We're a university spin-off with five growers waiting to try a scouting robot this season, so I need you to design it now. It's a small tracked rover with a sensor arm. It drives stored routes between rows of greenhouse shrubs, measures soil moisture, air temperature and humidity, light and air quality, and photographs leaves. We'll build about ten a year. Aim for €800 each in parts and workshop time. A small prototype workshop will make them: there's no money for dedicated tooling, and one technician assembles with hand tools.

The aisles are 350 mm wide, and it has to turn on the spot inside a 450 mm circle at the row's end. Paths are uneven gravel and soil, with 16 mm drip hoses across them and door ramps of up to 10 degrees. I want 0.5 m/s and three hours on a charge. Keep it under 3 kg so one person can carry it, but let the frame take another 50 N for instruments we may add. It's warm and humid in there; watering is off while it runs.

Soil readings must come from beside the track, not from ground we've driven over. Use our two-prong probe: a 19 x 16 x 12 mm head, prongs 1.6 mm thick, 16 mm long and 15 mm apart. Both tips should get 10 mm into loose soil, and the arm must stand 6 N from the ground. The camera needs to be at least 200 mm up and see both rows without turning the rover, from 25 degrees down to 40 up. Growers will have people around it, so give it a stop that can be slapped from above with 100 N. That must kill all motion but keep the data logging.

---

**What the greenhouse asks for**

I budget 2.5 kg for the rover. With 50 N of added instruments the tracks carry about 75 N. A 10 degree ramp then takes 75 x sin 10° = 13 N, and rolling on soft ground perhaps 0.15 x 75 = 11 N, so the drives must give 24 N together.

Ten a year and no tooling rule out moulds and castings of our own. The €800 aim points to bought hobby motors, servos and pinned track chain, with laser-cut sheet, turned pins and prints between them.

**Turning on the spot**

One gearmotor drives each track. Steering by track speed needs no extra mechanism. The tracks are 275 mm long and 254 mm over both, so with the arm raised the corners sweep a circle of 2 x √(140² + 127²) = 378 mm.

Each motor is a 37 mm, 30:1 unit, rated at 0.3 N·m and 0.65 at stall. A 13-tooth sprocket on the 9.2 mm chain has a pitch radius of 19.2 mm, so the pair pulls 2 x 0.3 / 0.0192 = 31 N at rated torque. The track runs 13 x 9.2 mm a turn, so 0.5 m/s takes 251 rpm.

On level soft ground the loaded rover asks 11 x 0.0192 / 2 = 0.11 N·m of each motor, and a nearly empty pack gives 10 V. With 0.7 N·m at stall on 12 V, a 300 rpm motor would then turn at 300 x (10 / 12 - 0.11 / 0.7) = 203 rpm, or 0.40 m/s. I take one of 380 rpm, which still makes 257 rpm, or 0.51 m/s. It draws 3.8 A at stall. On a full pack, at 12.6 V, two stalled motors take 8.0 A, the three servos at stall 1.4 and the boards 0.4: 9.8 A, within the 10 A of the fuse and the stop button.

The sprocket is two 2 mm laser-cut discs on a turned stainless D spigot. One thick toothed wheel would need milling; two discs need only the laser, and they pull the links evenly on either side of the middle.

**Keeping eight wheels on gravel**

Fixed axles would save the arms, bushes, bolts, posts, pins and springs, eight of each. But then a stone under one wheel lifts its neighbours and jolts the camera. I hang each road wheel on a 3 mm bell crank, which lets it rise about 10 mm.

The spring has 0.9 mm wire and 21 coils, about 2 N/mm. As assembled it is stretched 1.8 mm and acts 16.7 mm from the pivot against a wheel 20 mm away: 3.7 x 16.7 / 20 = 3.1 N, which is an eighth of the bare rover. At full lift a wheel carries about 14 N, so eight carry about 110 N against 75. A pin in a curved slot ends the travel both ways.

The wheel load sits about 25 mm outboard of the crank. On the 3 mm sheet alone, 14 N would make a pair of edge forces of 14 x 25 / 3 = 117 N. A brass bush 9.5 mm long, running on a stainless shoulder bolt, cuts that to about 41 N.

**A frame that bears the track's pull**

On a full pack a stalled motor gives 0.7 x 12.6 / 12 = 0.735 N·m, and a track run pulls 0.735 / 0.0192 = 38 N. Both runs can load the idler, so its axle sees up to 77 N, 34.5 mm from the middle of the side plate. At the front of the tensioning slot, about 22.5 mm of plate is left. In 3 mm sheet that is 79 MPa; 2 mm would give about 175 MPa and bend more than three times as far. The side plates are therefore 3 mm, while the top plate and cross members are 2 mm. All are 5052, which bends without cracking, and anodised against the damp.

**Getting the probe into fresh soil**

An arm on the centreline would save 23 mm of width, but it would probe the middle of the path. A vertical slide beside the track would push the prongs in straight, but needs guides down in the dirt. I choose one swinging arm outside the right track. Its prongs enter 17 mm beyond the track's edge, and the whole rover is 277 mm wide.

The probe sits 306 mm out from a pivot 129 mm up. It reaches the soil at about 19 degrees down, and at 22 degrees the tips are about 12 and 18 mm below the surface. A 200 mm arm would have to drop to 37 degrees for 12 mm, and the prongs would stand in the soil at that slant.

At 22 degrees the soil's 6 N acts 272 mm ahead of the pivot: 1.63 N·m. The standard-size servo is rated at 1.4 and stalls at 2.8, so that is a short push, not a hold. The arm is a 12 mm aluminium tube with a 9.5 x 1 mm tube bonded and cross-screwed into it. The thin tube sees 6 x 178 / 51.5 = 21 MPa where it leaves the thick one. The servo stands in a 3 mm bent bracket; its printed root fitting bolts to a metal horn.

**Seeing both rows**

Two fixed cameras would need a second computer port and could not tilt. One camera on a pan servo with 180 degrees of travel sees the left row, the way ahead and the right row. A second servo tilts it. Both are 9 g units with 0.18 N·m at stall and 0.06 rated, ample for camera and cradle: about 11 g within 35 mm of the tilt axis ask 0.004. A short printed mast on a clear acrylic plate puts the lens at 241 mm. The ribbon and both servo leads go down inside the mast.

**Boards, battery and the stop**

Separate modules on a metal deck would mean a hand-made harness for every rover. The deck is itself a circuit board, 196 x 130 mm, into which the computer, controller, radio and sensor modules plug. A second board ahead of the battery box drives the motors, so their current stays off the deck. One 16-way cable joins the two.

The pack is 11.1 V and 5.2 Ah, 58 Wh, against 15.5 W x 3 h = 46.5 Wh. It sits in a printed PETG box, between foam strips, and is charged in place. Four screws free a hatch below, and the pack comes out rearward over the cross members.

The stop button faces up on a bent panel on the left, higher than the acrylic plate and with nothing over it. It opens the supply to motors and servos and leaves the logic on. A 100 N slap acts 16 mm from the panel's mid-plane: 1600 / 18.7 = 86 MPa in the 28 x 2 mm neck, under half of the sheet's yield.

The servo plugs are larger than those of the soil and air probes, so a servo can't be put on the supply that stays live. The soil probe's lead is tied along the arm, with a loop at the pivot.

**Building it with hand tools**

Each side plate is first fitted with its motor, posts, springs and cranks, then joined to the top plate and cross members. Wheels, sprockets and tracks follow, then brackets, driver board, box, lid and deck. The upper plate goes on with its mast and head complete. Then the arm goes on with three screws, and the battery last, from below. Locknuts hold the frame and pivots.

**Check against the brief**

- Aisle, 350 mm: met, 277 mm over track and probe.
- Turning circle, 450 mm: met with the arm up, 378 mm. Scrubbing round, at a friction of perhaps 0.7, asks 0.7 x 75 x 138 / (4 x 214) + 11 / 2 = 14 N of each loaded track, against 15.6 rated and 34 at stall.
- Mass under 3 kg: 2.5 to 2.67 kg by estimate, which leaves 0.33 kg for the brakes, the arm's spring and any gearmotors heavier than the 166 g that I assume; to be weighed with them.
- Another 50 N: met by springs and frame if it sits near mid-track (even the top plate's 59 mm strip ahead of the hatch would see only 50 x 142 / 4 / 39.6 = 45 MPa, under a quarter of yield); about 25 mm off, fore or aft, the end wheels reach their stops. The hull sinks about 5 mm, leaving under 5 mm of wheel travel. There is no tray; instruments must be fixed to the frame.
- 0.5 m/s: met on level ground by the bare rover, with 380 x (10 / 12 - 0.035 / 0.7) = 298 rpm or 0.59 m/s at 10 V, and 0.70 unloaded at 11.1 V. With the 50 N it makes 0.51, too close on a guessed drag, which must be measured before release. Missed on a 10 degree ramp, where each motor gives 0.23 N·m and a loaded rover on a nearly empty pack climbs at 0.38 m/s; motors fast enough for that would draw over 10 A at stall. The whole 10 A supply, with its fuse, main switch, stop button and power plug, must be uprated for them, or the buyer must allow the slower climb; I have still to ask. To be tested under load.
- 10 degree ramp: 31 N against 24; to be tested on soft ground.
- 16 mm hose: met on firm ground, with 18 mm under the cranks' ends; where the tracks sink more than 2 mm, the cranks may rub on it: to be tested.
- Three hours: 3.7 h on the 15.5 W budget, in which the faster gearmotors cost 0.5 W of heat in their windings. It leaves out the brakes, held open by current. Three hours allow 58 / 3 = 19 W, so the brakes might add 3.5 W, but with all drives stalled on a full pack the fuse has only 0.2 A left for them, or 0.2 x 12.6 = 2.5 W; to be tested with them and the extra load on soft ground.
- Both tips 10 mm deep: within the arm's reach at 22 degrees, but the probe head's front corner then beds about 3.5 mm into the soil. Whether the rover's weight can push it that far is to be tested in loose soil.
- 6 N on the arm: met for strength, with 21 MPa in a tube that yields at about 170, but above the servo's rated torque, so only in short pushes. The empty rover can't push that hard: it rears at about 24.5 x 64.5 / 320 = 5 N, which the gyro reports. Hard ground is out of reach.
- Camera: height met; both rows met with the arm level, but a raised arm stands in the right-hand picture; 45 degrees up met. 25 down is met, with 2 mm between cradle and yoke; at the end of its travel, 30 down, under 0.2 mm is left, so the controller must stop it at 25.
- Stop: 100 N and logging met; even at the button's rim, 26 mm out, the neck sees 139 MPa, below yield. Killing all motion is missed: the button cuts the power to all drives, but on a ramp the rover may still roll and a raised arm may sink. Before release, each track needs a brake that springs shut when the supply is cut, and the arm a spring that balances its weight; the model has neither. On a 10 degree ramp the loaded rover asks 13 x 0.0192 / 2 = 0.125 N·m at each sprocket merely to stand. To halt its 7.6 kg from 0.5 m/s within 100 mm takes 7.6 x 0.5² / (2 x 0.1) = 9.5 N more, so each brake must give (13 + 9.5) x 0.0192 / 2 = 0.22 N·m there. The motors leave only 18 mm between their tails, so room for the brakes has still to be found. The spring's force and anchors have to be worked out over the arm's 180 degrees of travel. That rover and arm then stay put is to be tested.
- Soil, air, light and leaf readings: met, with a sensor for each, except in very damp air: the DHT11 reads humidity only to 90%, and one that reads to 100% must replace it.
- Stored routes: not shown. Encoders, compass and gyro are aboard, but tracks slip; the drift along a row, with 36 mm free on either side, has to be worked out and tested.
- €800: not costed; parts and workshop hours must be priced before release. Bought drives and chain, laser-cut sheet and prints serve it.
- Ten a year without tooling: met, at the price of many small turned pieces.

Two more points: the boards, motors and servos are open to splashes and condensation, so watering must stay off, and their life in humid air is to be tested. The damp stays an open risk until the boards are lacquered, with sensors and sockets masked. And one ultrasonic ranger looks back and to the right; alone, it would leave the way ahead to the stored route. As growers walk there, a second ranger looks ahead past the arm, and the controller has still to be programmed to halt the tracks on its echo. It stands at the left front corner, clear of the motors' leads, and is turned 10 degrees to the right, toward the middle of the path. Whether it hears trouser legs over the rover's whole width, and ignores the leaves beside the path, is to be tested.

design.py (build123d, millimetres) builds the pieces and their assembly, and ends with product, the parts list, where each made piece names the folder of its shop programs. Its other words: bodies: what moves as one, the first standing still; joins: how the copies of a body hold; joints: a tree, each at 0 in the pose drawn; stops: copies that meet at the end of a range; couples: gears, screws, belts and cables; rolls: how it runs on the floor; springs: their two ends; cables: drawn only; order: each copy with the way it comes from, and how far; show: about six seconds of the product at work; along: threaded on before the wire is fixed; digs: goes into the ground; carries: the load of its use; yearly: how many are made in a year; spec: the ratings, loads, sizes and flows of such a product; drives: what moves each axis; tools: tool points with their payload. Part 1 of 4:

FILE: design.py
"""Tracked greenhouse rover with a soil-probe arm and a pan-and-tilt leaf camera."""
from math import acos, asin, atan2, cos, degrees, dist, hypot, pi, radians, sin

from build123d import *


RIGHT, LEFT = SIDES = (-1, 1)  # the sign of y; sizes across the rover count from its middle
UP = (Align.CENTER, Align.CENTER, Align.MIN)
DOWN = (Align.CENTER, Align.CENTER, Align.MAX)
CLEAR_M2, CLEAR_M25, CLEAR_M3, CLEAR_M4 = 2.2, 2.7, 3.4, 4.3
PIN_HOLE = 3.2  # for an M3 screw that serves as a cross pin
PILOT_22, PILOT_29 = 1.9, 2.5  # for tapping screws in printed plastic
LEAD_IN = 0.3
PIN_PRESS, CONTACT_GRIP = 0.05, 0.03  # interference of turned pins in reamed holes, and of sprung contacts on their pins

# Tracks
TRACK_Y, TRACK_WIDTH = 107, 40
LINK_PITCH, KNUCKLE, CLEAT = 9.2, 3.5, 1
LINK_PIN = 1.4
GROUND_LINKS, FRONT_LINKS, REAR_LINKS, TOP_LINKS = 15, 13, 14, 24
HORNS, HORN_WIDTH = ((7.7, 4), (13.8, 2.5)), 1.8  # y and height: one pair inside the sprocket's discs, one outside the wheels'
WINDOW_WIDTH = 2.8

# Wheels
SHEET = 2
WHEEL_D, WHEEL_GAP, WHEEL_PITCH = 37, 21, 43
WHEEL_Z = CLEAT + KNUCKLE + WHEEL_D / 2
WHEEL_XS = [(k - 1.5) * WHEEL_PITCH for k in range(4)]
WHEEL_TURNS = (13, 105, 65, 85, 58)
WHEEL_PCD = 17.5  # 17 would leave too thin a web beside the bearing
WHEEL_SLOT_R, WHEEL_SLOT_WIDTH, WHEEL_SLOT_ARC = 12.5, 3.5, 56
IDLER = (-117, 54)
IDLER_SLOT = 6  # tensions the track
BEARING_BORE, BEARING_D, BEARING_WIDTH = 5, 11, 5  # ball bearing 685
HUB_D, HUB_BORE, HUB_SEAT, HUB_THREAD = 23, 9, BEARING_D - 0.01, 5.5
WHEEL_IN = TRACK_Y - WHEEL_GAP / 2 - SHEET
WHEEL_OUT = TRACK_Y + WHEEL_GAP / 2 + SHEET
AXLE_HEX, AXLE_STEP_D, AXLE_THREAD, END_FLOAT = 8, 6.6, 7, 0.25
JOURNAL_D, WHEEL_STUD, IDLER_STUD = BEARING_BORE - 0.02, 8.7, 9.5
AXLE_WASHER, IDLER_WASHER = 0.5, 0.8  # ISO 7089, M3 and M4
AXLE_JOURNAL = WHEEL_OUT - WHEEL_IN + END_FLOAT

# Sprockets and motors
SPROCKET = (113, 51)
SPROCKET_D, TEETH, SPROCKET_GAP, SPROCKET_PCD = 43, 13, 18, 18
PITCH_R = LINK_PITCH / 2 / sin(pi / TEETH)
ROLLER_D, SEAT_D, FLANK_ANGLE = 3.4, 3.5, 24
EYE_R, EYE_LENGTH, EYE_WIDTH = 11, 12, 7
SPROCKET_IN = TRACK_Y - SPROCKET_GAP / 2 - SHEET
SPROCKET_OUT = TRACK_Y + SPROCKET_GAP / 2 + SHEET
COUPLING_D, COUPLING_LENGTH, COUPLING_BORE_DEPTH, SET_SCREWS_AT = 12, 17.5, 15, (5, 10.5)
SPIGOT_D, SPIGOT_FLAT, SPIGOT_THREAD = 8, 3.2, 8
SPIGOT_LENGTH = SPROCKET_OUT - SPROCKET_IN - 0.5
GEARBOX_D, GEARBOX_LENGTH, CAN_D, CAN_LENGTH, ENCODER_LENGTH = 37, 22, 33, 26, 10
MOTOR_PCD, SHAFT_OFFSET, BOSS_D, BOSS_LENGTH = 31, 7, 12, 6  # face of a 37 mm gearmotor
SHAFT_D, SHAFT_PLAY, SHAFT_FLAT, SHAFT_LENGTH = 6, 0.02, 2.5, 15.5  # D shaft of a 37 mm gearmotor
MOTOR = (SPROCKET[0] - SHAFT_OFFSET, SPROCKET[1])
MOTOR_HOLES = [(MOTOR_PCD / 2 * cos(radians(a)), MOTOR_PCD / 2 * sin(radians(a))) for a in (30, 90, 270, 330)]  # four of its six: the shaft lies between two holes

# Frame
SIDE_Y, TOP_Z, BEND_R = 74, 85, 2
SIDE_SHEET, SIDE_BEND_R = 3, 4  # the side plates bear the track's pull at stall on their overhung ends
SIDE_IN = SIDE_Y - SIDE_SHEET
SIDE_BOTTOM, HORN_TOP, HORN_END, NOSE_R = 35, 74, -126, 20
FLANGE_REAR, FLANGE_FRONT, FLANGE_WIDTH = -74, 82, 21
SPARE_HOLE = (-105, 68)
TOP_REAR, TOP_FRONT, TOP_HALF, TOP_END_HALF = -93, 96, 76, 67
TOP_SLOT, TOP_SLOT_LENGTH, TOP_SLOT_WIDTH, TOP_EYE, TOP_EYE_D = (84, 58), 16, 4, (47, 53), 5
CLINCH_HOLE = 4.2  # clinch nut M3
FRAME_SCREW_Y, FRAME_SCREW_XS = 59, (-62, 63)
CROSS_XS, CROSS_WIDTH, CROSS_Z, CROSS_HEIGHT, CROSS_SCREW_Z, CROSS_SCREW_PITCH = (-66, 20), 22, 35, 17, 46, 11

# Suspension, from each wheel's centre
PIVOT = (20, 19)
TIP, ANCHOR = (16, 37.5), (-14.5, 46)
CRANK_Y, CRANK_THICK, CRANK_BOSS_R, CRANK_END_R, CRANK_SWING = 80.5, 3, 7, 5, 24
BUSH_BORE, BUSH_SEAT_D, BUSH_D, BUSH_PRESS, BUSH_PROUD = 6, 9, 11, 0.04, 0.2  # the crank's greased hub
BUSH_PLAY, BUSH_FLOAT, BOLT_HEX, BOLT_HEAD, BOLT_STUD = 0.05, 0.15, 10, 2, 9.5  # the shoulder bolt that it swings on
POST_D, POST_HEAD, POST_NECK, STOP_HEAD_D = 4, 1.5, 3, 6
POST_NECK_D, POST_COLLAR_D = 3, 5  # under the spring's eye and behind it
STOP_D, STOP_SLOT = 3.8, 4.5
SPRING_D, SPRING_WIRE, SPRING_COILS, SPRING_STRETCH = 6, 0.9, 21, 1.8  # 3 N a wheel as it stands, 14 N at the stop
SPRING_Y = (SIDE_Y + CRANK_Y) / 2
SPRING_LENGTH = round(dist(TIP, ANCHOR) + (POST_NECK_D + STOP_D) / 2 + SPRING_WIRE, 1)
CRANK_OUT = CRANK_Y + CRANK_THICK
BUSH_BODY, BUSH_SEAT = CRANK_Y - SIDE_Y - BUSH_FLOAT, CRANK_THICK + BUSH_PROUD
BOLT_JOURNAL = BUSH_BODY + BUSH_SEAT + 2 * BUSH_FLOAT

# Box
BOX_REAR, BOX_FRONT, BOX_HALF, BOX_WALL, BOX_CORNER = -92, 32, 45, 2, 5
BRIM_Z, BRIM_THICK, BRIM_REAR, BRIM_FRONT, BRIM_HALF, BRIM_CUT = 108, 3, -100, 37, 69, (18, 23)
LID_Z = 132
BOX_SCREWS = [(x, side * (BOX_HALF - BOX_CORNER)) for x in (BOX_REAR + BOX_CORNER, BOX_FRONT - BOX_CORNER) for side in SIDES]
BATTERY, BATTERY_X, BATTERY_PLAY = (68, 56, 38), -12, 0.6  # six 18650 cells
PAD, PAD_Y, PAD_FITTED = (60, 20, 6.35), 14, 4.5  # strips of soft, self-adhesive 1/4 inch foam
BATTERY_Z = TOP_Z - SHEET + PAD_FITTED
WELL, WELL_GAP = (BATTERY[0] + 2 * BATTERY_PLAY, BATTERY[1] + 2 * BATTERY_PLAY), 36
HATCH_REAR, HATCH_FRONT, HATCH_LAP = -76, BATTERY_X + WELL[0] / 2, 4  # the battery's way out through the top plate
HATCH_SCREW_XS, HATCH_SCREW_Y, HATCH_EAR_R = (-42, 2), 36.5, 5.5
BATTERY_PLUG, BATTERY_PLUG_AT = (20, 10.2, 5.2), (-66, 7, 98)  # XT30 plug and socket
NOTCH_WIDTH, NOTCH_HEIGHT, FRONT_NOTCH_HEIGHT, REAR_NOTCH_Y, LEFT_NOTCH_X = 7, 6, 18, -20, -30  # cable ways in the lid's rim
TIE_SLOT, TIE_SLOT_X, TIE_SLOT_Y = (5, 2.2), -4, -34  # in the brim, for the ties that hold the probe's lead and the charging lead
BOX_SCREW_SINK = 2
INSERT_D, INSERT_LENGTH, INSERT_BOSS_D, INSERT_BOSS = 4, 4, 9, 8  # heat-set insert M3
CHARGE_PLUG = (-114, -52, 104)

# Switch panel, on the far side behind the mast
PANEL_Y, PANEL_REAR, PANEL_FRONT, PANEL_FOOT, PANEL_SHOULDER = 82, -18, 70, 28, 131
PANEL_TOP, PANEL_NECK, PANEL_SHELF = 154, 28, 29  # the stop button stands higher than the upper plate, and clear of it
STOP, STOP_HOLE = (42, 97), 16.2  # x and y
SWITCH, SWITCH_HOLE, SWITCH_TABS, SWITCH_DEPTH = (14, 120), (19.2, 12.9), 7, 17.1  # x and z
FUSE, FUSE_THREAD, FUSE_DEPTH, FUSE_TAB = (-6, 120), 12, 30, (5.3, 26)  # panel holder for a 5 x 20 fuse
GROMMET, GROMMET_HOLE, GROMMET_BORE, GROMMET_LIP = (STOP[0], 112), 8, 5.5, 1

# Boards
BOARD_THICK, BOARD_HOLE, HEADER_PITCH, SOCKET_HEIGHT, HEADER_PIN = 1.6, 3.2, 2.54, 8.5, 0.64
DECK_REAR, DECK_FRONT, DECK_HALF, DECK_Z = -131, 65, 65, 140
DECK_TOP = DECK_Z + BOARD_THICK
MODULE_Z = DECK_TOP + SOCKET_HEIGHT
DECK_POSTS = [(x, side * 60) for x in (-56, 31) for side in SIDES]
LID_POSTS = [(-78, side * 32) for side in SIDES]
UPPER_POSTS = [(x, side * 57) for x in (-4, 56) for side in SIDES]
CONTROLLER, CONTROLLER_ROWS = (-19, 10), 15.24  # Arduino Nano
COMPUTER, COMPUTER_ROW = (-76, 31), 11.5  # Raspberry Pi Zero
AIR_MODULE, AIR_SIZE, AIR_ROWS = (-84, -23), (40, 42), 35.56
RADIO, RADIO_ROWS = (-26, -18), 20.32
COMPASS, COMPASS_ROW = (13, 12), -7
HUMIDITY_SENSOR = (37, -46)
DECK_SOCKETS = {"link": (56, 22), "arm servo": (-112, 16), "ranger": (-44, 46), "probe": (-36, 46), "pan": (43, -14), "tilt": (35, -14), "light": (56, -10), "air probe": (26, -43), "service": (-112, -34), "front ranger": (40, 44)}
DRIVER_X, DRIVER_SIZE, DRIVER_Z, PILLAR_D = 58, (42, 96), 115, 9
DRIVER_POSTS = [(DRIVER_X, side * 36) for side in SIDES]
DRIVER_SOCKETS = {"power": (45.5, 34.6), "charge": (44, -31), "right motor": (73, -23), "left motor": (73, 23),
                  "right encoder": (74, -37), "left encoder": (74, 37), "link": (73, 0)}
SOCKET_WAYS = {"arm servo": 3, "pan": 3, "tilt": 3, "ranger": 4, "light": 4, "front ranger": 4}
PROBE_SOCKETS = ("probe", "air probe")  # three ways like the servos', but JST PH, so that the leads can't be swapped
VH_PITCH, VH_PIN, VH_PIN_TOP, VH_BASE, VH_TOP = 3.96, 1.14, 10.9, 3.2, 16.5  # JST VH plug on its header
VH_TAIL, VH_HOLE = 3.4, 1.7  # its pins in the board
VH_BACK, VH_FRONT, VH_WALL, VH_LEG = 4.8, 2, 1.7, 4  # across the row of pins; the lock's wall; the bent legs of the side-entry header
XH_PITCH, XH_THICK, XH_ENDS, XH_TOP = 2.5, 4.1, 0.8, 9  # JST XH plug in its socket
PH_PITCH, PH_THICK, PH_ENDS, PH_TOP = 2, 2.8, 0.3, 8  # JST PH plug in its socket
SOCKET_OFFSET, SOCKET_FLOOR = 0.5, 0.8  # of both series: the pocket's middle from the row of pins, and its floor from the board
IDC_BOX, IDC_PLUG, IDC_KEY, IDC_FLOOR, IDC_TOP = (8.9, 28, 9), (6.2, 25), 3.8, 2.3, 14  # 16-way IDC plug in its box header
DRIVER_TOP = DRIVER_Z + BOARD_THICK

# Upper plate, mast and head
UPPER_POST, UPPER_THICK, UPPER_REAR, UPPER_FRONT, UPPER_HALF = 25, 3, -10, 66, 62
UPPER_Z = DECK_TOP + UPPER_POST
UPPER_TOP = UPPER_Z + UPPER_THICK
KEY_NOTCH = 5  # lets a key down to the deck's front screws
ANTENNA, ANTENNA_LENGTH, SMA_D = (42, -52), 103, 6.35  # SMA bulkhead, 1/4-36
LIGHT_SENSOR, LIGHT_SCREW_PITCH, AIR_PROBE_Z, AIR_PROBE_D, AIR_PROBE_LENGTH = (61, -32), 14, 158, 8, 70
CLIP = (10, 20, 15)
MAST, MAST_D, MAST_TOP, MAST_SHOULDER = (39, -14), 35, 193, 4
MAST_BORE, MAST_PCD, MAST_SCREWS = 19, 27, (60, 180, 300)
MAST_MOUTH, MOUTH_OFFSET = 15, (1.4, 1.4)  # takes the camera's ribbon and two servo leads
SHELF_R, SHELF_THICK = 13, 4
GUIDE_SLIT = 2  # the lead is laid in through it
GUIDE, GUIDE_WIDTH, GUIDE_HEIGHT, GUIDE_THICK, GUIDE_EYE, GUIDE_TENON = (31, -22), 13, 19, 3, 7, (6, 4)
HEAD = (7, 0)
MICRO_BODY, MICRO_OFFSET, MICRO_TOWER, MICRO_LUG, MICRO_LUG_AT, MICRO_HOLES = (22.8, 12.2, 22.7), 5.5, 4, 2.5, 8.3, 27.8  # 9 g servo
MICRO_HORN, MICRO_HORN_AT, MICRO_HORN_HOLES = (21, 5, 1.6), 4.6, 16  # its two-armed horn
PAN_Z = MAST_TOP - MICRO_HORN[2] + MICRO_HORN_AT  # the pan servo's face
YOKE_Z = PAN_Z + MICRO_LUG_AT + MICRO_LUG
YOKE_THICK, YOKE_WIDTH, YOKE_LENGTH, SERVO_PLAY = 5.6, 20, 35, 0.25
YOKE_WEB, YOKE_LEAD_IN = (16, 36), 0.8  # on its far side
TILT_X, TILT_Z = HEAD[0] + 15, 246  # the tilt servo's face and axis
CHEEK, CRADLE_Y, CRADLE_THICK, CRADLE_LENGTH, CRADLE_LOW, CRADLE_HIGH = 4, 20.4, 3, 28, -15, 11
CAMERA_X, CAMERA_Z, CAMERA_BOSS_D, CAMERA_BOSS = -13, -2, 5, 3.5  # on the cradle
CAMERA_BOARD, CAMERA_HOLES, CAMERA_LENS, CAMERA_SOCKET = (25, 24, 1), (21, 12.5), -2.5, (21, 5.5, 2.7)  # Raspberry Pi camera: the lens lies between the lower holes
CAMERA_Y = CRADLE_Y + CRADLE_THICK + CAMERA_BOSS
LEDGE_Y, LEDGE_Z, LEDGE_THICK, RIBBON_SLOT, RIBBON_SLOT_Y = 29.5, -19.5, 2.5, (17, 1.2), 27  # the ribbon is threaded through a ledge, which takes its pull
RIBBON_CORES, RIBBON_PITCH, RIBBON_THICK = 15, 0.75, 0.7

# Arm
ARM_PIVOT, ARM_RISE = (-16, 129), 7
ARM_Y = 139  # outside the right track, so that the probe reaches the soil
SERVO_BODY, SERVO_OFFSET, SERVO_LUG, SERVO_LUG_AT, SERVO_HOLES, SERVO_Y = (40, 20, 37), 10, 2.5, 7.5, (48, 10), 125  # standard servo
SERVO_LUG_HOLE, SERVO_NOTCH = 4.2, (4, 2.5)  # the notch lets its lead through the bracket
SEAM, SERVO_SEAMS, MICRO_SEAMS = 0.3, (12, 31), (12, 22)  # between the three shells of a servo's case, from its face
SERVO_HORN_D, SERVO_HORN_THICK, SERVO_HORN_AT, SERVO_HORN_PCD = 20, 3.5, 6, 14  # round horn, 25 teeth
CENTRE_HEAD_D, CENTRE_HEAD, CENTRE_HEAD_R = 5.6, 2.4, 1.3  # the pan head of the horn's centre screw, ISO 7045 M3
BRACKET_Y = SERVO_Y - SERVO_LUG_AT - SERVO_LUG
BRACKET_WIDTH, BRACKET_HEIGHT = 28, 64
BRACKET_FOOT, BRACKET_SHEET, BRACKET_BEND_R = (63, 44), SIDE_SHEET, SIDE_BEND_R
BRACKET_SCREW_XS = (ARM_PIVOT[0] - 7, ARM_PIVOT[0] + 7)
RANGER, RANGER_Z, RANGER_TURN = (-44, -91), 112, 30
RANGER_BOARD, RANGER_HOLES, RANGER_CANS = (45, 20, 1.6), (40, 15), (16, 12, 26)  # HC-SR04; cans: across, long, apart
RANGER_FOOT, RANGER_GAP = (50, 22), 2
FRONT_RANGER, FRONT_TURN, FRONT_FOOT, FRONT_HOLES = (101, 59), 10, 17, ((-18, 11), (-9, 11))  # looks ahead past the arm; its screws stand clear of its plug
RANGER_HEADER, RANGER_NOTCH, RANGER_PLUG = 8.5, (15, 6), 14  # its four pins stand back from its upper edge, through a notch in the bracket
FITTING_THICK, FITTING_PILOT, SOCKET_R, SOCKET_END = 16, 1, 7.9, 14
RELIEF_D, RELIEF_DEPTH, RELIEF_CHAMFER = 6.2, 2.7, 1  # in the root fitting, over the horn's centre screw
FITTING_OUTLINE = ((7, 3), (-12, 4), (-20, -8), (-11, -17), (4, -12), (7, -6))
SOCKET_BORE, ROOT_SEAT, HORN_SCREWS, HORN_PIN = 12.3, 8.2, (180, 270), 90  # the third screw goes through the tube into the horn
ROOT_TUBE, ROOT_START, ROOT_LENGTH, ROOT_PIN = (12, 1.5), -4, 132, 9.5  # along the arm from its pivot
TIP_TUBE, TIP_START, TIP_LENGTH, JOINT_PIN = (9.5, 1), 108, 201, 118
TIP_END = TIP_START + TIP_LENGTH
JOINT_BORE, JOINT_DEPTH = 9.7, 21  # drilled in the root tube for the tip tube and its epoxy
HOLDER_PINS, HOLDER_THICK, HOLDER_BACK = (292, 302), 7, 8
PROBE_AT, PROBE_BODY, PROBE_DROP, PROBE_SCREW_PITCH, PRONG, PRONG_PITCH = 306, (19, 12, 16), 14.5, 10, (1.6, 16), 15
PLUG_D, PLUG_HEAD = 12, 10
PLUG_SHANK_D, PLUG_SHANK = 7.2, 22
LEAD_D, TIE_WIDTH, TIE_THICK, ROOT_TIE, TIP_TIES, CONNECTOR_AT = 2.4, 2.5, 1, 46, (153, 212, 273), 135
ARCH_TIE, THIN_LEAD_D = (-77, 32, 186), 1.8  # on the two leads that arch over the computer


# ---------------------------------------------------------------- geometry

def polar(r, angle, centre=(0, 0)):
    return centre[0] + r * cos(radians(angle)), centre[1] + r * sin(radians(angle))


def bearing_to(a, b):
    return degrees(atan2(b[1] - a[1], b[0] - a[0]))


def from_wheel(x, offset):
    return x + offset[0], WHEEL_Z + offset[1]


def vh_pins(ways):
    return [(k - (ways - 1) / 2) * VH_PITCH for k in range(ways)]


def taut_run(pin, heading, hand, wheels, links):
    """The pins of a run of links that is pulled tight round wheels (centre, radius of the pins); hand 1 keeps them on its left."""
    pins = [pin]
    for _ in range(links):
        turns = []
        for centre, r in wheels:
            d = dist(pin, centre)
            aside = asin(r / d) if d > hypot(r, LINK_PITCH) else acos((d * d + LINK_PITCH ** 2 - r * r) / (2 * d * LINK_PITCH))
            turns.append((hand * (bearing_to(pin, centre) - heading) - degrees(aside) + 90) % 360 - 90)
        heading += hand * min(turns)
        pins.append(pin := polar(LINK_PITCH, heading, pin))
    return pins


def slack_run(start, end, links):
    """The pins of the top run, which hangs in an arc from the sprocket to the idler."""
    low, high = 0, pi / links
    for _ in range(40):
        half = (low + high) / 2
        low, high = (half, high) if LINK_PITCH * sin(links * half) / sin(half) > dist(start, end) else (low, half)
    pins = [start]
    for k in range(links - 1):
        pins.append(polar(LINK_PITCH, bearing_to(start, end) + degrees(half) * (links - 1 - 2 * k), pins[-1]))
    return pins[1:]


WRAP_R = hypot((WHEEL_D + KNUCKLE) / 2, LINK_PITCH / 2)
GROUND_PINS = [((k - GROUND_LINKS / 2) * LINK_PITCH, CLEAT + KNUCKLE / 2) for k in range(GROUND_LINKS + 1)]
FRONT_PINS = taut_run(GROUND_PINS[-1], 0, 1, [((WHEEL_XS[-1], WHEEL_Z), WRAP_R), (SPROCKET, PITCH_R)], FRONT_LINKS)
REAR_PINS = taut_run(GROUND_PINS[0], 180, -1, [((WHEEL_XS[0], WHEEL_Z), WRAP_R), (IDLER, WRAP_R)], REAR_LINKS)
TRACK_PINS = GROUND_PINS[1:-1] + FRONT_PINS + slack_run(FRONT_PINS[-1], REAR_PINS[-1], TOP_LINKS) + REAR_PINS[::-1]
SPROCKET_TURN = bearing_to(SPROCKET, FRONT_PINS[-2]) % (360 / TEETH)


# ---------------------------------------------------------------- standard parts

HEADS = {  # across, high, key
    "ISO4762": {2: (3.8, 2, 1.5), 2.5: (4.5, 2.5, 2), 3: (5.5, 3, 2.5), 4: (7, 4, 3)},
    "ISO7380": {2.5: (4.7, 1.4, 1.5), 3: (5.7, 1.65, 2), 4: (7.6, 2.2, 2.5)},
    "ISO7045": {2: (4, 1.6, 2), 2.5: (5, 2.1, 2.6), 3: (5.6, 2.4, 3)},
    "TAPPING": {2.2: (4.2, 1.8, 2), 2.9: (5.5, 2.4, 3)},
}
NUTS = {2: (4, 1.6), 2.5: (5, 2), 3: (5.5, 2.4), 4: (7, 3.2)}  # ISO 4032: across flats, high
LOCKNUTS = {2.5: 2.75, 3: 4, 4: 5}  # ISO 10511: high over the nylon ring


def make_screw(standard, d, length):
    across, high, key = HEADS[standard][d]
    with BuildPart() as screw:
        with BuildSketch(Plane.XZ):
            with BuildLine():
                rim, crown = {"ISO4762": (0.9, 0.45), "ISO7380": (0.15, 0.26)}.get(standard, (0.45, 0.3))
                point = (0.8 * d, 0.1 * d) if standard == "TAPPING" else (0.12 * d, 0.38 * d)
                Polyline((crown * across, high), (0, high), (0, -length), (point[1], -length), (d / 2, point[0] - length), (d / 2, 0), (across / 2, 0), (across / 2, rim * high))
                Line((across / 2, rim * high), (crown * across, high))
            make_face()
        revolve(axis=Axis.Z)
        with BuildSketch(Plane.XY.offset(high)):
            if standard in ("ISO4762", "ISO7380"):
                RegularPolygon(key / 2, 6, major_radius=False)
            else:
                Rectangle(key, key / 4)
                Rectangle(key / 4, key)
        extrude(amount=-0.55 * high, mode=Mode.SUBTRACT)
    return screw.part


def make_set_screw(d, length):
    with BuildPart() as screw:
        Cylinder(d / 2, length, align=DOWN)
        chamfer(screw.edges().sort_by(Axis.Z)[0], 0.12 * d)
        with BuildSketch():
            RegularPolygon(d / 4, 6, major_radius=False)
        extrude(amount=-d / 2, mode=Mode.SUBTRACT)
    return screw.part


def make_nut(d):
    """A locknut, or in M2 a plain nut."""
    flats, high = NUTS[d]
    with BuildPart() as nut:
        with BuildSketch():
            RegularPolygon(flats / 2, 6, major_radius=False)
        extrude(amount=high)
        if d in LOCKNUTS:
            Cylinder(0.47 * flats, LOCKNUTS[d], align=UP)
        Hole(d / 2)
    return nut.part


def make_ring(bore, outside, high):
    """A washer, a spacer, or one ring of a ball bearing."""
    with BuildPart() as ring:
        Cylinder(outside / 2, high, align=UP)
        Hole(bore / 2)
    return ring.part


def make_standoff(length, stud=0):
    """Brass hexagon standoff M3, tapped at the top, and with a stud or tapped below."""
    with BuildPart() as standoff:
        with BuildSketch():
            RegularPolygon(2.5, 6, major_radius=False)
        extrude(amount=length)
        with Locations((0, 0, length)):
            Hole(1.5, min(7, length - 1))
        if stud:
            Cylinder(1.5, stud, align=DOWN)
        else:
            Cylinder(1.5, 7, align=UP, mode=Mode.SUBTRACT)
    return standoff.part


# ---------------------------------------------------------------- running gear

def make_track_link():
    """One moulded link with its pin at the origin; +z is the side that the wheels run on."""
    half, r, lane = TRACK_WIDTH / 2, KNUCKLE / 2, (SPROCKET_GAP + SHEET) / 2
    inner, outer = lane - WINDOW_WIDTH / 2, lane + WINDOW_WIDTH / 2
    with BuildPart() as link:
        with Locations((LINK_PITCH / 2, 0, 0)):
            Box(LINK_PITCH - KNUCKLE - 0.8, TRACK_WIDTH, KNUCKLE)
        for y0, y1, x in ((-half, -16, 0), (-outer - 1.2, -inner + 1.2, 0), (-2.5, 2.5, 0), (inner - 1.2, outer + 1.2, 0), (16, half, 0),
                          (-15.8, -outer - 1.4, LINK_PITCH), (-inner + 1.4, -2.7, LINK_PITCH), (2.7, inner - 1.4, LINK_PITCH), (outer + 1.4, 15.8, LINK_PITCH)):
            with BuildSketch(Plane.XZ.offset(-y1)):
                SlotCenterPoint(((x + LINK_PITCH / 2) / 2, 0), (x, 0), KNUCKLE)
            extrude(amount=y1 - y0)
        with BuildSketch(Plane.XZ):
            with Locations((LINK_PITCH / 2, -r)):
                Trapezoid(3.6, CLEAT, 70, rotation=180, align=(Align.CENTER, Align.MIN))
        extrude(amount=half, both=True)
        with Locations((0, -lane), (0, lane)):
            Box(3 * LINK_PITCH, WINDOW_WIDTH, 3 * KNUCKLE, mode=Mode.SUBTRACT)
            Cylinder(ROLLER_D / 2, WINDOW_WIDTH, rotation=(90, 0, 0))
        for y, height in HORNS:
            with BuildSketch(*[Plane.XZ.offset(side * y) for side in SIDES]):
                with Locations((LINK_PITCH / 2, r)):
                    Trapezoid(4.4, height, 70, align=(Align.CENTER, Align.MIN))
            extrude(amount=HORN_WIDTH / 2, both=True)
        Cylinder(LINK_PIN / 2, TRACK_WIDTH, rotation=(90, 0, 0))
        with Locations((LINK_PITCH, 0, 0)):
            Cylinder(LINK_PIN / 2 + 0.05, TRACK_WIDTH, rotation=(90, 0, 0), mode=Mode.SUBTRACT)
    return link.part


def make_track():
    """The closed track: links and pins, sold by the length like a chain."""
    link = make_track_link().solid()
    return Compound([Pos(a[0], 0, a[1]) * Rot(0, -bearing_to(a, b), 0) * link for a, b in zip(TRACK_PINS, TRACK_PINS[1:] + TRACK_PINS[:1])])


def make_wheel_disc():
    with BuildPart() as disc:
        with BuildSketch():
            Circle(WHEEL_D / 2)
            Circle(BEARING_D / 2 + 0.1, mode=Mode.SUBTRACT)
            with PolarLocations(WHEEL_PCD / 2, 3):
                Circle(CLEAR_M3 / 2, mode=Mode.SUBTRACT)
            for angle in (60, 180, 300):
                SlotArc(Edge.make_circle(WHEEL_SLOT_R, start_angle=angle - WHEEL_SLOT_ARC / 2, end_angle=angle + WHEEL_SLOT_ARC / 2), WHEEL_SLOT_WIDTH, mode=Mode.SUBTRACT)
        extrude(amount=SHEET)
    return disc.part


def make_wheel_hub():
    """The bearings stand out of it by one disc, and centre the discs."""
    seat = BEARING_WIDTH - SHEET
    with BuildPart() as hub:
        Cylinder(HUB_D / 2, WHEEL_GAP, align=UP)
        Hole(HUB_BORE / 2)
        ends = (Plane.XY.offset(WHEEL_GAP), Plane(origin=(0, 0, 0), x_dir=(1, 0, 0), z_dir=(0, 0, -1)))
        with Locations(*ends):
            Hole(HUB_SEAT / 2, seat)
        chamfer([e for e in hub.edges().filter_by(GeomType.CIRCLE) if abs(e.arc_center.Z - WHEEL_GAP / 2) > WHEEL_GAP / 2 - 1], LEAD_IN)
        with Locations(*ends):
            with PolarLocations(WHEEL_PCD / 2, 3):
                Hole(1.5, HUB_THREAD)
                Hole(1.25, HUB_THREAD + 1.5)
    return hub.part


def axle(shoulder, stud):
    """From the face that it is bolted to: M4 stud below; hexagon, step and bearing journal above."""
    with BuildPart() as part:
        with BuildSketch():
            RegularPolygon(AXLE_HEX / 2, 6, major_radius=False)
        extrude(amount=shoulder - 1)
        Cylinder(AXLE_STEP_D / 2, shoulder, align=UP)
        Cylinder(JOURNAL_D / 2, shoulder + AXLE_JOURNAL, align=UP)
        Cylinder(2, stud, align=DOWN)
        ends = part.edges().filter_by(GeomType.CIRCLE).sort_by(Axis.Z)
        chamfer(ends[0], 0.5)
        chamfer(part.edges().filter_by(GeomType.CIRCLE).sort_by(Axis.Z)[-1], LEAD_IN)
        with Locations((0, 0, shoulder + AXLE_JOURNAL)):
            Hole(1.5, AXLE_THREAD)
            Hole(1.25, AXLE_THREAD + 1.5)
    return part.part


def make_wheel_axle():
    return axle(WHEEL_IN - CRANK_OUT, WHEEL_STUD)


def make_idler_axle():
    return axle(WHEEL_IN - SIDE_Y, IDLER_STUD)


def make_sprocket_disc():
    with BuildPart() as disc:
        with BuildSketch():
            Circle(SPROCKET_D / 2)
            with PolarLocations(PITCH_R, TEETH):
                Circle(SEAT_D / 2, mode=Mode.SUBTRACT)
                root = polar(SEAT_D / 2, 90 + FLANK_ANGLE)
                mouth = polar(2 * SEAT_D, FLANK_ANGLE, root)
                Polygon((root[0], -root[1]), (mouth[0], -mouth[1]), mouth, root, align=None, mode=Mode.SUBTRACT)
            with PolarLocations(SPROCKET_PCD / 2, 3):
                Circle(CLEAR_M3 / 2, mode=Mode.SUBTRACT)
            with PolarLocations(EYE_R, 3, start_angle=60):
                SlotOverall(EYE_LENGTH, EYE_WIDTH, rotation=90, mode=Mode.SUBTRACT)
        extrude(amount=SHEET)
        with BuildSketch():
            Circle(SPIGOT_D / 2 + 0.1)
            split(bisect_by=Plane.YZ.offset(SPIGOT_FLAT + 0.1), keep=Keep.BOTTOM)
        extrude(amount=SHEET, mode=Mode.SUBTRACT)
    return disc.part


def make_coupling():
    """Takes the motor's D shaft below, and carries both sprocket discs on a D spigot."""
    with BuildPart() as coupling:
        Cylinder(COUPLING_D / 2, COUPLING_LENGTH, align=DOWN)
        Cylinder(SPIGOT_D / 2, SPIGOT_LENGTH, align=UP)
        with Locations((0, 0, -COUPLING_LENGTH)):
            Cylinder(SHAFT_D / 2, COUPLING_BORE_DEPTH, align=UP, mode=Mode.SUBTRACT)
            Cylinder(SHAFT_D / 2 - 0.1, COUPLING_BORE_DEPTH + 0.6, align=UP, mode=Mode.SUBTRACT)
        rims = coupling.edges().filter_by(GeomType.CIRCLE).group_by(Axis.Z)
        chamfer(rims[0] + rims[-1], LEAD_IN)
        with Locations((SPIGOT_FLAT, 0, 0)):
            Box(SPIGOT_D, SPIGOT_D, SPIGOT_LENGTH, align=(Align.MIN, Align.CENTER, Align.MIN), mode=Mode.SUBTRACT)
        with Locations((0, 0, SPIGOT_LENGTH)):
            Hole(2, SPIGOT_THREAD)
            Hole(1.65, SPIGOT_THREAD + 2)
        with BuildSketch(Plane.YZ):
            with Locations(*[(0, z - COUPLING_LENGTH) for z in SET_SCREWS_AT]):
                Circle(1.5)
        extrude(amount=COUPLING_D, mode=Mode.SUBTRACT)
    return coupling.part


def make_gearmotor():
    """Its face is at z = 0, with the gearbox, the can and the encoder's cap behind it."""
    with BuildPart() as motor:
        Cylinder(GEARBOX_D / 2, GEARBOX_LENGTH, align=DOWN)
        Cylinder(CAN_D / 2, GEARBOX_LENGTH + CAN_LENGTH, align=DOWN)
        Cylinder(CAN_D / 2 - 1, GEARBOX_LENGTH + CAN_LENGTH + ENCODER_LENGTH, align=DOWN)
        chamfer([e for e in motor.edges().filter_by(GeomType.CIRCLE) if e.radius == GEARBOX_D / 2 or e.arc_center.Z < -GEARBOX_LENGTH - CAN_LENGTH - 1], 0.6)
        with Locations((-9, 0, -GEARBOX_LENGTH - CAN_LENGTH - ENCODER_LENGTH)):
            Box(5, 14, 4, align=DOWN)
        with Locations((SHAFT_OFFSET, 0, 0)):
            Cylinder(BOSS_D / 2, BOSS_LENGTH, align=UP)
            Hole(SHAFT_D / 2 + 0.02, 8)
        with PolarLocations(MOTOR_PCD / 2, 6, start_angle=30):
            Hole(1.5, 4)
    return motor.part


def make_motor_shaft():
    with BuildPart() as shaft:
        with Locations((0, 0, BOSS_LENGTH + SHAFT_LENGTH)):
            Cylinder((SHAFT_D - SHAFT_PLAY) / 2, BOSS_LENGTH + SHAFT_LENGTH + 7.9, align=DOWN)
        chamfer(shaft.edges().sort_by(Axis.Z)[-1], LEAD_IN)
        with Locations((SHAFT_FLAT, 0, BOSS_LENGTH + 3)):
            Box(SHAFT_D, SHAFT_D, SHAFT_LENGTH, align=(Align.MIN, Align.CENTER, Align.MIN), mode=Mode.SUBTRACT)
    return shaft.part


def make_suspension_arm():
    """A bell crank, with the wheel's axle at the origin."""
    with BuildPart() as crank:
        with BuildSketch():
            for end in ((0, 0), TIP):
                way, taper = bearing_to(PIVOT, end), degrees(acos((CRANK_BOSS_R - CRANK_END_R) / dist(PIVOT, end)))
                Polygon(polar(CRANK_BOSS_R, way - taper, PIVOT), polar(CRANK_END_R, way - taper, end), polar(CRANK_END_R, way + taper, end), polar(CRANK_BOSS_R, way + taper, PIVOT), align=None)
            with Locations(PIVOT):
                Circle(CRANK_BOSS_R)
            with Locations((0, 0), TIP):
                Circle(CRANK_END_R)
        extrude(amount=CRANK_THICK)
        for place, d in (((0, 0), CLEAR_M4), (PIVOT, BUSH_SEAT_D), (TIP, POST_D)):
            with Locations(place):
                Hole(d / 2)
    return crank.part


def make_pivot_bush():
    """Pressed into the crank up to its shoulder, it reaches to the side plate, and bears the wheel's overhang over its whole length."""
    with BuildPart() as bush:
        Cylinder(BUSH_D / 2, BUSH_BODY, align=DOWN)
        Cylinder((BUSH_SEAT_D + BUSH_PRESS) / 2, BUSH_SEAT, align=UP)
        Hole(BUSH_BORE / 2)
        rims = bush.edges().filter_by(GeomType.CIRCLE).group_by(Axis.Z)
        chamfer(rims[0] + rims[-1], LEAD_IN)
    return bush.part


def make_pivot_bolt():
    """A shoulder bolt with a low head, to stay clear of the track. From the side plate's face: M4 stud below, journal and head above."""
    with BuildPart() as bolt:
        Cylinder((BUSH_BORE - BUSH_PLAY) / 2, BOLT_JOURNAL, align=UP)
        Cylinder(2, BOLT_STUD, align=DOWN)
        chamfer(bolt.edges().filter_by(GeomType.CIRCLE).sort_by(Axis.Z)[0], 0.5)
        with BuildSketch(Plane.XY.offset(BOLT_JOURNAL)):
            RegularPolygon(BOLT_HEX / 2, 6, major_radius=False)
        extrude(amount=BOLT_HEAD)
    return bolt.part


def make_spring_post():
    """Pressed into the side plate up to its collar; the spring's eye slips over its head and lies in its neck."""
    with BuildPart() as post:
        Cylinder((POST_D + PIN_PRESS) / 2, SIDE_SHEET, align=DOWN)
        Cylinder(POST_NECK_D / 2, SPRING_Y - SIDE_Y + POST_NECK / 2, align=UP)
        Cylinder(POST_COLLAR_D / 2, SPRING_Y - SIDE_Y - POST_NECK / 2, align=UP)
        with Locations((0, 0, SPRING_Y - SIDE_Y + POST_NECK / 2)):
            Cylinder(POST_D / 2, POST_HEAD, align=UP)
        rims = post.edges().filter_by(GeomType.CIRCLE).sort_by(Axis.Z)
        chamfer([rims[0], rims[-1]], LEAD_IN)
    return post.part


def make_stop_pin():
    """Pressed through the crank's tip: it takes the spring's other hook, and ends the travel in the side plate's curved slot."""
    with BuildPart() as pin:
        Cylinder(STOP_HEAD_D / 2, POST_HEAD, align=UP)
        Cylinder((POST_D + PIN_PRESS) / 2, CRANK_THICK, align=DOWN)
        Cylinder(STOP_D / 2, CRANK_OUT - SIDE_IN, align=DOWN)
        rims = pin.edges().filter_by(GeomType.CIRCLE).sort_by(Axis.Z)
        chamfer([rims[0], rims[-1]], LEAD_IN)
    return pin.part


def make_suspension_spring():
    """The room that an extension spring fills, from hook to hook."""
    return make_ring(SPRING_D - 2 * SPRING_WIRE, SPRING_D, SPRING_LENGTH)


# ---------------------------------------------------------------- frame

def side_plate_web():
    """The upright face of a side plate, in x and z, as far as the start of its bend."""
    top = TOP_Z - SHEET - SIDE_SHEET - SIDE_BEND_R
    with BuildSketch() as web:
        Polygon((HORN_END, IDLER[1] - 8), (-100, IDLER[1] - 8), (-82, SIDE_BOTTOM), (MOTOR[0], SIDE_BOTTOM), (MOTOR[0], MOTOR[1] + NOSE_R), (FLANGE_FRONT, MOTOR[1] + NOSE_R),
                (FLANGE_FRONT, top), (FLANGE_REAR, top), (FLANGE_REAR, HORN_TOP), (-113, HORN_TOP), (HORN_END, IDLER[1] + 6), align=None)
        fillet([v for v in web.vertices() if v.X < FLANGE_REAR - 1], 6)
        fillet([v for v in web.vertices() if FLANGE_REAR - 1 < v.X < FLANGE_FRONT + 1 and v.Y < top - 1], 1)
        with Locations(MOTOR):
            Circle(NOSE_R)
        with Locations(SPROCKET):
            Circle(BOSS_D / 2 + 0.1, mode=Mode.SUBTRACT)
        with Locations(IDLER):
            SlotCenterToCenter(IDLER_SLOT, CLEAR_M4, mode=Mode.SUBTRACT)
        with Locations(SPARE_HOLE, *[(MOTOR[0] + u, MOTOR[1] + v) for u, v in MOTOR_HOLES], *CROSS_SCREWS):
            Circle(CLEAR_M3 / 2, mode=Mode.SUBTRACT)
        swing_r, start = dist(PIVOT, TIP), bearing_to(PIVOT, TIP)
        lost = degrees((STOP_SLOT - STOP_D) / 2 / swing_r)
        for x in WHEEL_XS:
            with Locations(from_wheel(x, PIVOT)):
                Circle(CLEAR_M4 / 2, mode=Mode.SUBTRACT)
                SlotArc(Edge.make_circle(swing_r, start_angle=start - CRANK_SWING + lost, end_angle=start - lost), STOP_SLOT, mode=Mode.SUBTRACT)
            with Locations(from_wheel(x, ANCHOR)):
                Circle(POST_D / 2, mode=Mode.SUBTRACT)
    return web.sketch


def bend_section(corner, turn, thick=SHEET, radius=BEND_R):
    """A quarter ring of bent sheet about corner, from the direction turn onward."""
    with BuildSketch() as section:
        with Locations(corner):
            Circle(radius + thick)
            Circle(radius, mode=Mode.SUBTRACT)
            Rectangle(10, 10, rotation=turn, align=(Align.MIN, Align.MIN), mode=Mode.INTERSECT)
    return section.sketch


CROSS_SCREWS = [(x + side * CROSS_SCREW_PITCH / 2, CROSS_SCREW_Z) for x in CROSS_XS for side in SIDES]


def make_right_side_plate():
    """Its outer face is at y = 0."""
    top, bend = TOP_Z - SHEET, SIDE_BEND_R + SIDE_SHEET
    with BuildPart() as plate:
        with BuildSketch(Plane.XZ):
            add(side_plate_web())
        extrude(amount=-SIDE_SHEET)
        with BuildSketch(Plane.YZ.offset(FLANGE_REAR)):
            add(bend_section((bend, top - bend), 90, SIDE_SHEET, SIDE_BEND_R))
            with Locations((bend, top)):
                Rectangle(FLANGE_WIDTH - bend, SIDE_SHEET, align=(Align.MIN, Align.MAX))
        extrude(amount=FLANGE_FRONT - FLANGE_REAR)
        with Locations(*[(x, SIDE_Y - FRAME_SCREW_Y, top) for x in (*FRAME_SCREW_XS, *BRACKET_SCREW_XS)]):
            Hole(CLEAR_M3 / 2, SIDE_SHEET)
    return plate.part


def make_left_side_plate():
    with BuildPart() as plate:
        add(mirror(make_right_side_plate(), Plane.XZ, mode=Mode.PRIVATE))
    return plate.part


def make_cross_member():
    half, bend = SIDE_IN, BEND_R + SHEET
    with BuildPart() as member:
        with BuildSketch(Plane.YZ):
            Rectangle(2 * (half - bend), SHEET, align=(Align.CENTER, Align.MIN))
            add(bend_section((half - bend, bend), 270))
            with Locations((half, bend)):
                Rectangle(SHEET, CROSS_HEIGHT - bend, align=(Align.MAX, Align.MIN))
            mirror(about=Plane.YZ)
        extrude(amount=CROSS_WIDTH / 2, both=True)
        with Locations(Plane.XZ):
            with Locations(*[(side * CROSS_SCREW_PITCH / 2, CROSS_SCREW_Z - CROSS_Z) for side in SIDES]):
                Hole(CLEAR_M3 / 2)
    return member.part


HATCH_SCREWS = [(x, side * HATCH_SCREW_Y) for x in HATCH_SCREW_XS for side in SIDES]
PANEL_SCREWS = [(x, FRAME_SCREW_Y) for x in (BRACKET_SCREW_XS[-1], FRAME_SCREW_XS[-1])]


def make_top_plate():
    with BuildPart() as plate:
        with BuildSketch():
            with Locations(((TOP_REAR + TOP_FRONT) / 2, 0)):
                RectangleRounded(TOP_FRONT - TOP_REAR, 2 * TOP_END_HALF, 4)
            with Locations(((FLANGE_REAR + FLANGE_FRONT) / 2, 0)):
                RectangleRounded(FLANGE_FRONT - FLANGE_REAR, 2 * TOP_HALF, 2)
            with Locations(*[(TOP_SLOT[0], side * TOP_SLOT[1]) for side in SIDES]):
                SlotOverall(TOP_SLOT_LENGTH, TOP_SLOT_WIDTH, mode=Mode.SUBTRACT)
            with Locations(((HATCH_REAR + HATCH_FRONT) / 2, 0)):
                RectangleRounded(HATCH_FRONT - HATCH_REAR, WELL[1], 1, mode=Mode.SUBTRACT)
        extrude(amount=-SHEET)
        with Locations(*[(x, side * FRAME_SCREW_Y) for x in (*FRAME_SCREW_XS, *BRACKET_SCREW_XS) for side in SIDES], *DRIVER_POSTS, *FRONT_SCREWS):
            Hole(CLEAR_M3 / 2)
        with Locations(*[(TOP_EYE[0], side * TOP_EYE[1]) for side in SIDES]):
            Hole(TOP_EYE_D / 2)
        with Locations(*BOX_SCREWS, *HATCH_SCREWS):
            Hole(CLINCH_HOLE / 2)
    return plate.part


def make_battery_hatch():
    """Under the top plate: with it off, the battery drops out. It is charged in place."""
    first, last = HATCH_SCREW_XS
    with BuildPart() as hatch:
        with BuildSketch():
            with Locations(((HATCH_REAR + HATCH_FRONT) / 2, 0)):
                RectangleRounded(HATCH_FRONT - HATCH_REAR + 2 * HATCH_LAP, WELL[1] + 2 * HATCH_LAP, HATCH_LAP)
            with Locations(((first + last) / 2, 0)):
                RectangleRounded(last - first + 2 * HATCH_EAR_R, 2 * (HATCH_SCREW_Y + HATCH_EAR_R), HATCH_EAR_R)
        extrude(amount=SHEET)
        with Locations(*HATCH_SCREWS):
            Hole(CLEAR_M3 / 2)
    return hatch.part


def make_clinch_nut():
    with BuildPart() as nut:
        Cylinder(3.15, 1.5, align=UP)
        Cylinder(CLINCH_HOLE / 2, 0.9, align=DOWN)
        Hole(1.5)
    return nut.part


# ---------------------------------------------------------------- box

def box_wall():
    """The wall of box and lid, with a screw column in each corner."""
    with BuildSketch() as wall:
        with Locations(((BOX_REAR + BOX_FRONT) / 2, 0)):
            RectangleRounded(BOX_FRONT - BOX_REAR, 2 * BOX_HALF, BOX_CORNER)
            RectangleRounded(BOX_FRONT - BOX_REAR - 2 * BOX_WALL, 2 * (BOX_HALF - BOX_WALL), BOX_CORNER - BOX_WALL, mode=Mode.SUBTRACT)
        with Locations(*BOX_SCREWS):
            Circle(BOX_CORNER - 1)
    return wall.sketch


def make_box():
    """The top plate and its hatch are its floor. Its brim carries the deck, and a well inside it holds the battery."""
    height = BRIM_Z - TOP_Z
    with BuildPart() as box:
        with BuildSketch():
            add(box_wall())
            with Locations((BATTERY_X, 0)):
                Rectangle(WELL[0] + 2 * BOX_WALL, WELL[1] + 2 * BOX_WALL)
                with GridLocations(WELL[0] + BOX_WALL, 0, 2, 1):
                    Rectangle(BOX_WALL, 2 * BOX_HALF - BOX_WALL)
                Rectangle(*WELL, mode=Mode.SUBTRACT)
                Rectangle(WELL[0] / 2 + BOX_WALL, WELL_GAP, align=(Align.MAX, Align.CENTER), mode=Mode.SUBTRACT)
        extrude(amount=height)
        with BuildSketch(Plane.XY.offset(height)) as brim:
            Polygon((BRIM_FRONT, -BRIM_HALF), (BRIM_FRONT, BRIM_HALF), (BRIM_REAR + BRIM_CUT[0], BRIM_HALF), (BRIM_REAR, BRIM_HALF - BRIM_CUT[1]),
                    (BRIM_REAR, BRIM_CUT[1] - BRIM_HALF), (BRIM_REAR + BRIM_CUT[0], -BRIM_HALF), align=None)
            fillet(brim.vertices(), 3)
            with Locations(((BOX_REAR + BOX_FRONT) / 2, 0)):
                RectangleRounded(BOX_FRONT - BOX_REAR - BOX_WALL, 2 * BOX_HALF - BOX_WALL, BOX_CORNER - 1, mode=Mode.SUBTRACT)
            with Locations((TIE_SLOT_X, BRIM_THICK - BRIM_HALF)):
                Rectangle(*TIE_SLOT, align=(Align.CENTER, Align.MIN), mode=Mode.SUBTRACT)
            with Locations((BRIM_REAR + BRIM_THICK, TIE_SLOT_Y)):
                Rectangle(*TIE_SLOT[::-1], align=(Align.MIN, Align.CENTER), mode=Mode.SUBTRACT)
        extrude(amount=-BRIM_THICK)
        with Locations(*[(x, y, height) for x, y in DECK_POSTS]):
            Cylinder(INSERT_BOSS_D / 2, INSERT_BOSS, align=DOWN)
            Hole(INSERT_D / 2)
        with Locations(*BOX_SCREWS):
            Hole(CLEAR_M3 / 2)
    return box.part


def make_lid():
    height = LID_Z - BRIM_Z
    with BuildPart() as lid:
        extrude(box_wall(), amount=height)
        with BuildSketch(Plane.XY.offset(height)):
            with Locations(((BOX_REAR + BOX_FRONT) / 2, 0)):
                RectangleRounded(BOX_FRONT - BOX_REAR, 2 * BOX_HALF, BOX_CORNER)
        extrude(amount=-BOX_WALL)
        chamfer(lid.faces().sort_by(Axis.Z)[-1].outer_wire().edges(), 0.5)
        with Locations(*[(x, y, height) for x, y in LID_POSTS]):
            Cylinder(INSERT_BOSS_D / 2, INSERT_BOSS, align=DOWN)
            Hole(INSERT_D / 2)
        with Locations(*[(x, y, height) for x, y in BOX_SCREWS]):
            CounterBoreHole(CLEAR_M3 / 2, 3, BOX_SCREW_SINK)
        for wall, along, high in ((Plane.YZ.offset(BOX_REAR), REAR_NOTCH_Y, NOTCH_HEIGHT), (Plane.XZ.offset(-BOX_HALF), LEFT_NOTCH_X, NOTCH_HEIGHT),
                                  (Plane.YZ.offset(BOX_FRONT - BOX_WALL), DRIVER_SOCKETS["charge"][1], FRONT_NOTCH_HEIGHT)):
            with BuildSketch(wall):
                with Locations((along, 0)):
                    RectangleRounded(NOTCH_WIDTH, 2 * high, 2)
            extrude(amount=BOX_WALL, mode=Mode.SUBTRACT)
    return lid.part


def make_insert():
    with BuildPart() as insert:
        Cylinder(INSERT_D / 2, INSERT_LENGTH, align=DOWN)
        Hole(1.5)
    return insert.part


def make_battery():
    with BuildPart() as battery:
        Box(*BATTERY, align=UP)
        fillet(battery.edges().filter_by(Axis.X), 4)
    return battery.part


def make_battery_pad():
    with BuildPart() as pad:
        with BuildSketch():
            RectangleRounded(PAD[0], PAD[1], 3)
        extrude(amount=PAD[2])
    return pad.part


def make_battery_plug():
    with BuildPart() as plug:
        Box(*BATTERY_PLUG)
        chamfer(plug.edges().filter_by(Axis.X).group_by(Axis.Y)[0], 1.5)
    return plug.part

def switch_panel_foot():
    """The three flats of the switch panel count from its outer face and from the top plate."""
    with BuildSketch() as foot:
        with Locations((PANEL_REAR, -PANEL_FOOT)):
            Rectangle(PANEL_FRONT - PANEL_REAR, PANEL_FOOT - BEND_R - SHEET, align=(Align.MIN, Align.MIN))
        fillet(foot.vertices().group_by(Axis.Y)[0], 3)
        with Locations(*[(x, y - PANEL_Y) for x, y in PANEL_SCREWS]):
            Circle(CLEAR_M3 / 2, mode=Mode.SUBTRACT)
    return foot.sketch


def switch_panel_face():
    low, shoulder, high = BEND_R + SHEET, PANEL_SHOULDER - TOP_Z, PANEL_TOP - TOP_Z - BEND_R - SHEET
    rear, front = STOP[0] - PANEL_NECK / 2, STOP[0] + PANEL_NECK / 2
    with BuildSketch() as face:
        Polygon((PANEL_REAR, low), (PANEL_FRONT, low), (PANEL_FRONT, 3 * low), (front, shoulder - 3 * low), (front, high), (rear, high), (rear, shoulder), (PANEL_REAR, shoulder), align=None)
        fillet([v for v in face.vertices() if low + 1 < v.Y < high - 1], 4)
        with Locations((0, -TOP_Z)):
            with Locations(SWITCH):
                Rectangle(*SWITCH_HOLE, mode=Mode.SUBTRACT)
            for place, d in ((FUSE, FUSE_THREAD + 0.2), (GROMMET, GROMMET_HOLE)):
                with Locations(place):
                    Circle(d / 2, mode=Mode.SUBTRACT)
    return face.sketch


def switch_panel_shelf():
    with BuildSketch() as shelf:
        with Locations((STOP[0], BEND_R)):
            Rectangle(PANEL_NECK, PANEL_SHELF - BEND_R, align=(Align.CENTER, Align.MIN))
        fillet(shelf.vertices().group_by(Axis.Y)[-1], 8)
        with Locations((STOP[0], STOP[1] - PANEL_Y)):
            Circle(STOP_HOLE / 2, mode=Mode.SUBTRACT)
    return shelf.sketch


def make_switch_panel():
    """Holds the main switch and the fuse facing outward, and the stop button facing up, with nothing over it."""
    tangent, height = BEND_R + SHEET, PANEL_TOP - TOP_Z
    with BuildPart() as panel:
        extrude(switch_panel_foot(), amount=SHEET, dir=(0, 0, 1))
        with BuildSketch(Plane.YZ.offset(PANEL_REAR)):
            add(bend_section((-tangent, tangent), 270))
        extrude(amount=PANEL_FRONT - PANEL_REAR)
        extrude(Plane.XZ * switch_panel_face(), amount=SHEET, dir=(0, -1, 0))
        with BuildSketch(Plane.YZ.offset(STOP[0])):
            add(bend_section((BEND_R, height - tangent), 90))
        extrude(amount=PANEL_NECK / 2, both=True)
        extrude(Plane.XY.offset(height) * switch_panel_shelf(), amount=SHEET, dir=(0, 0, -1))
    return panel.part


def make_fuse_holder():
    with BuildPart() as holder:
        Cylinder(8, 3, align=UP)
        Cylinder(6, 11, align=UP)
        chamfer(holder.edges().sort_by(Axis.Z)[-1], 0.8)
        with Locations((0, 0, 11)):
            Box(9, 1.2, 1.5, align=DOWN, mode=Mode.SUBTRACT)
        Cylinder(FUSE_THREAD / 2, 10, align=DOWN)
        Cylinder(FUSE_TAB[0], FUSE_DEPTH - 9, align=DOWN)
        Box(0.6, 2.8, FUSE_DEPTH, align=DOWN)
        with Locations((FUSE_TAB[0], 0, 0)):
            Box(0.6, 2.8, FUSE_TAB[1], align=DOWN)
    return holder.part


def make_grommet():
    with BuildPart() as grommet:
        Cylinder(GROMMET_HOLE / 2, SHEET, align=DOWN)
        with Locations((0, 0, 0), (0, 0, -SHEET - GROMMET_LIP)):
            Cylinder(GROMMET_HOLE / 2 + GROMMET_LIP, GROMMET_LIP, align=UP)
        Hole(GROMMET_BORE / 2)
    return grommet.part


def make_main_switch():
    with BuildPart() as switch:
        Box(21, 15, 2, align=UP)
        Box(19, 12.7, 11, align=DOWN)
        with GridLocations(SWITCH_TABS, 0, 2, 1):
            Box(0.8, 4.8, SWITCH_DEPTH, align=DOWN)
        with BuildSketch(Plane.XZ):
            Polygon((-8.3, 2), (8.3, 2), (8.3, 5.1), (-8.3, 3.1), align=None)
        extrude(amount=5, both=True)
    return switch.part


def make_stop_button():
    with BuildPart() as button:
        Cylinder(8, 10, align=DOWN)
        Cylinder(7, 22, align=DOWN)
        with GridLocations(6, 0, 2, 1):
            Box(0.6, 2.8, 28, align=DOWN)
        Cylinder(9.5, 3, align=UP)
        Cylinder(6, 10, align=UP)
        with Locations((0, 0, 10)):
            Cylinder(10, 8, align=UP)
        fillet(button.edges().sort_by(Axis.Z)[-1], 5)
    return button.part


def make_panel_nut(d, flats, high):
    with BuildPart() as nut:
        with BuildSketch():
            RegularPolygon(flats / 2, 6, major_radius=False)
        extrude(amount=high)
        Hole(d / 2)
    return nut.part


def make_plug(width, thick, length, ways):
    """A crimp housing: its leads enter at z = 0, and two ribs key it."""
    with BuildPart() as plug:
        Box(width, thick, length, align=UP)
        with Locations((0, thick / 2, 0)):
            with GridLocations(width - 2, 0, 2, 1):
                Box(0.8, 1.2, length - 1, align=UP)
        with Locations((0, 0, length)):
            with GridLocations(2.5, 0, ways, 1):
                Box(1, 1, 3, align=DOWN, mode=Mode.SUBTRACT)
    return plug.part


def make_board_plug(ways, pitch=XH_PITCH, thick=XH_THICK, ends=XH_ENDS, top=XH_TOP):
    """A keyed crimp housing, from the top of the board, with its contacts along y."""
    length = ways * pitch + ends
    with BuildPart() as plug:
        with Locations((SOCKET_OFFSET, 0, top)):
            Box(thick, length, top - SOCKET_FLOOR, align=DOWN)
            Box(thick + 1.4, length + 1.4, 1.2, align=DOWN)
        with GridLocations(0, pitch, 1, ways):
            Box(0.9, 0.9, top - 2, align=UP, mode=Mode.SUBTRACT)
    return plug.part


def make_probe_plug():
    return make_board_plug(3, PH_PITCH, PH_THICK, PH_ENDS, PH_TOP)


def make_power_socket(ways):
    """A keyed header for 10 A, with its pins along x and the lock's wall toward +y."""
    with BuildPart() as socket:
        with Locations((0, VH_FRONT, 0)):
            Box(ways * VH_PITCH, VH_BACK + VH_FRONT, VH_BASE, align=(Align.CENTER, Align.MAX, Align.MIN))
            Box(ways * VH_PITCH - 2.4, VH_WALL, VH_PIN_TOP - 1.5, align=(Align.CENTER, Align.MIN, Align.MIN))
        with Locations(*[(x, 0, -VH_TAIL) for x in vh_pins(ways)]):
            Box(VH_PIN, VH_PIN, VH_TAIL + VH_PIN_TOP, align=UP)
    return socket.part


def make_side_socket(ways):
    """The same header lying on its back, with its pins bent down into the board."""
    with BuildPart() as socket:
        add(make_power_socket(ways))
        with BuildSketch(*[Plane.YZ.offset(x) for x in vh_pins(ways)]):
            half = VH_PIN / 2
            Polygon((-half, 0), (-half, half - VH_LEG), (-VH_BACK - VH_TAIL, half - VH_LEG), (-VH_BACK - VH_TAIL, -half - VH_LEG), (half, -half - VH_LEG), (half, 0), align=None)
        extrude(amount=VH_PIN / 2, both=True)
    return socket.part
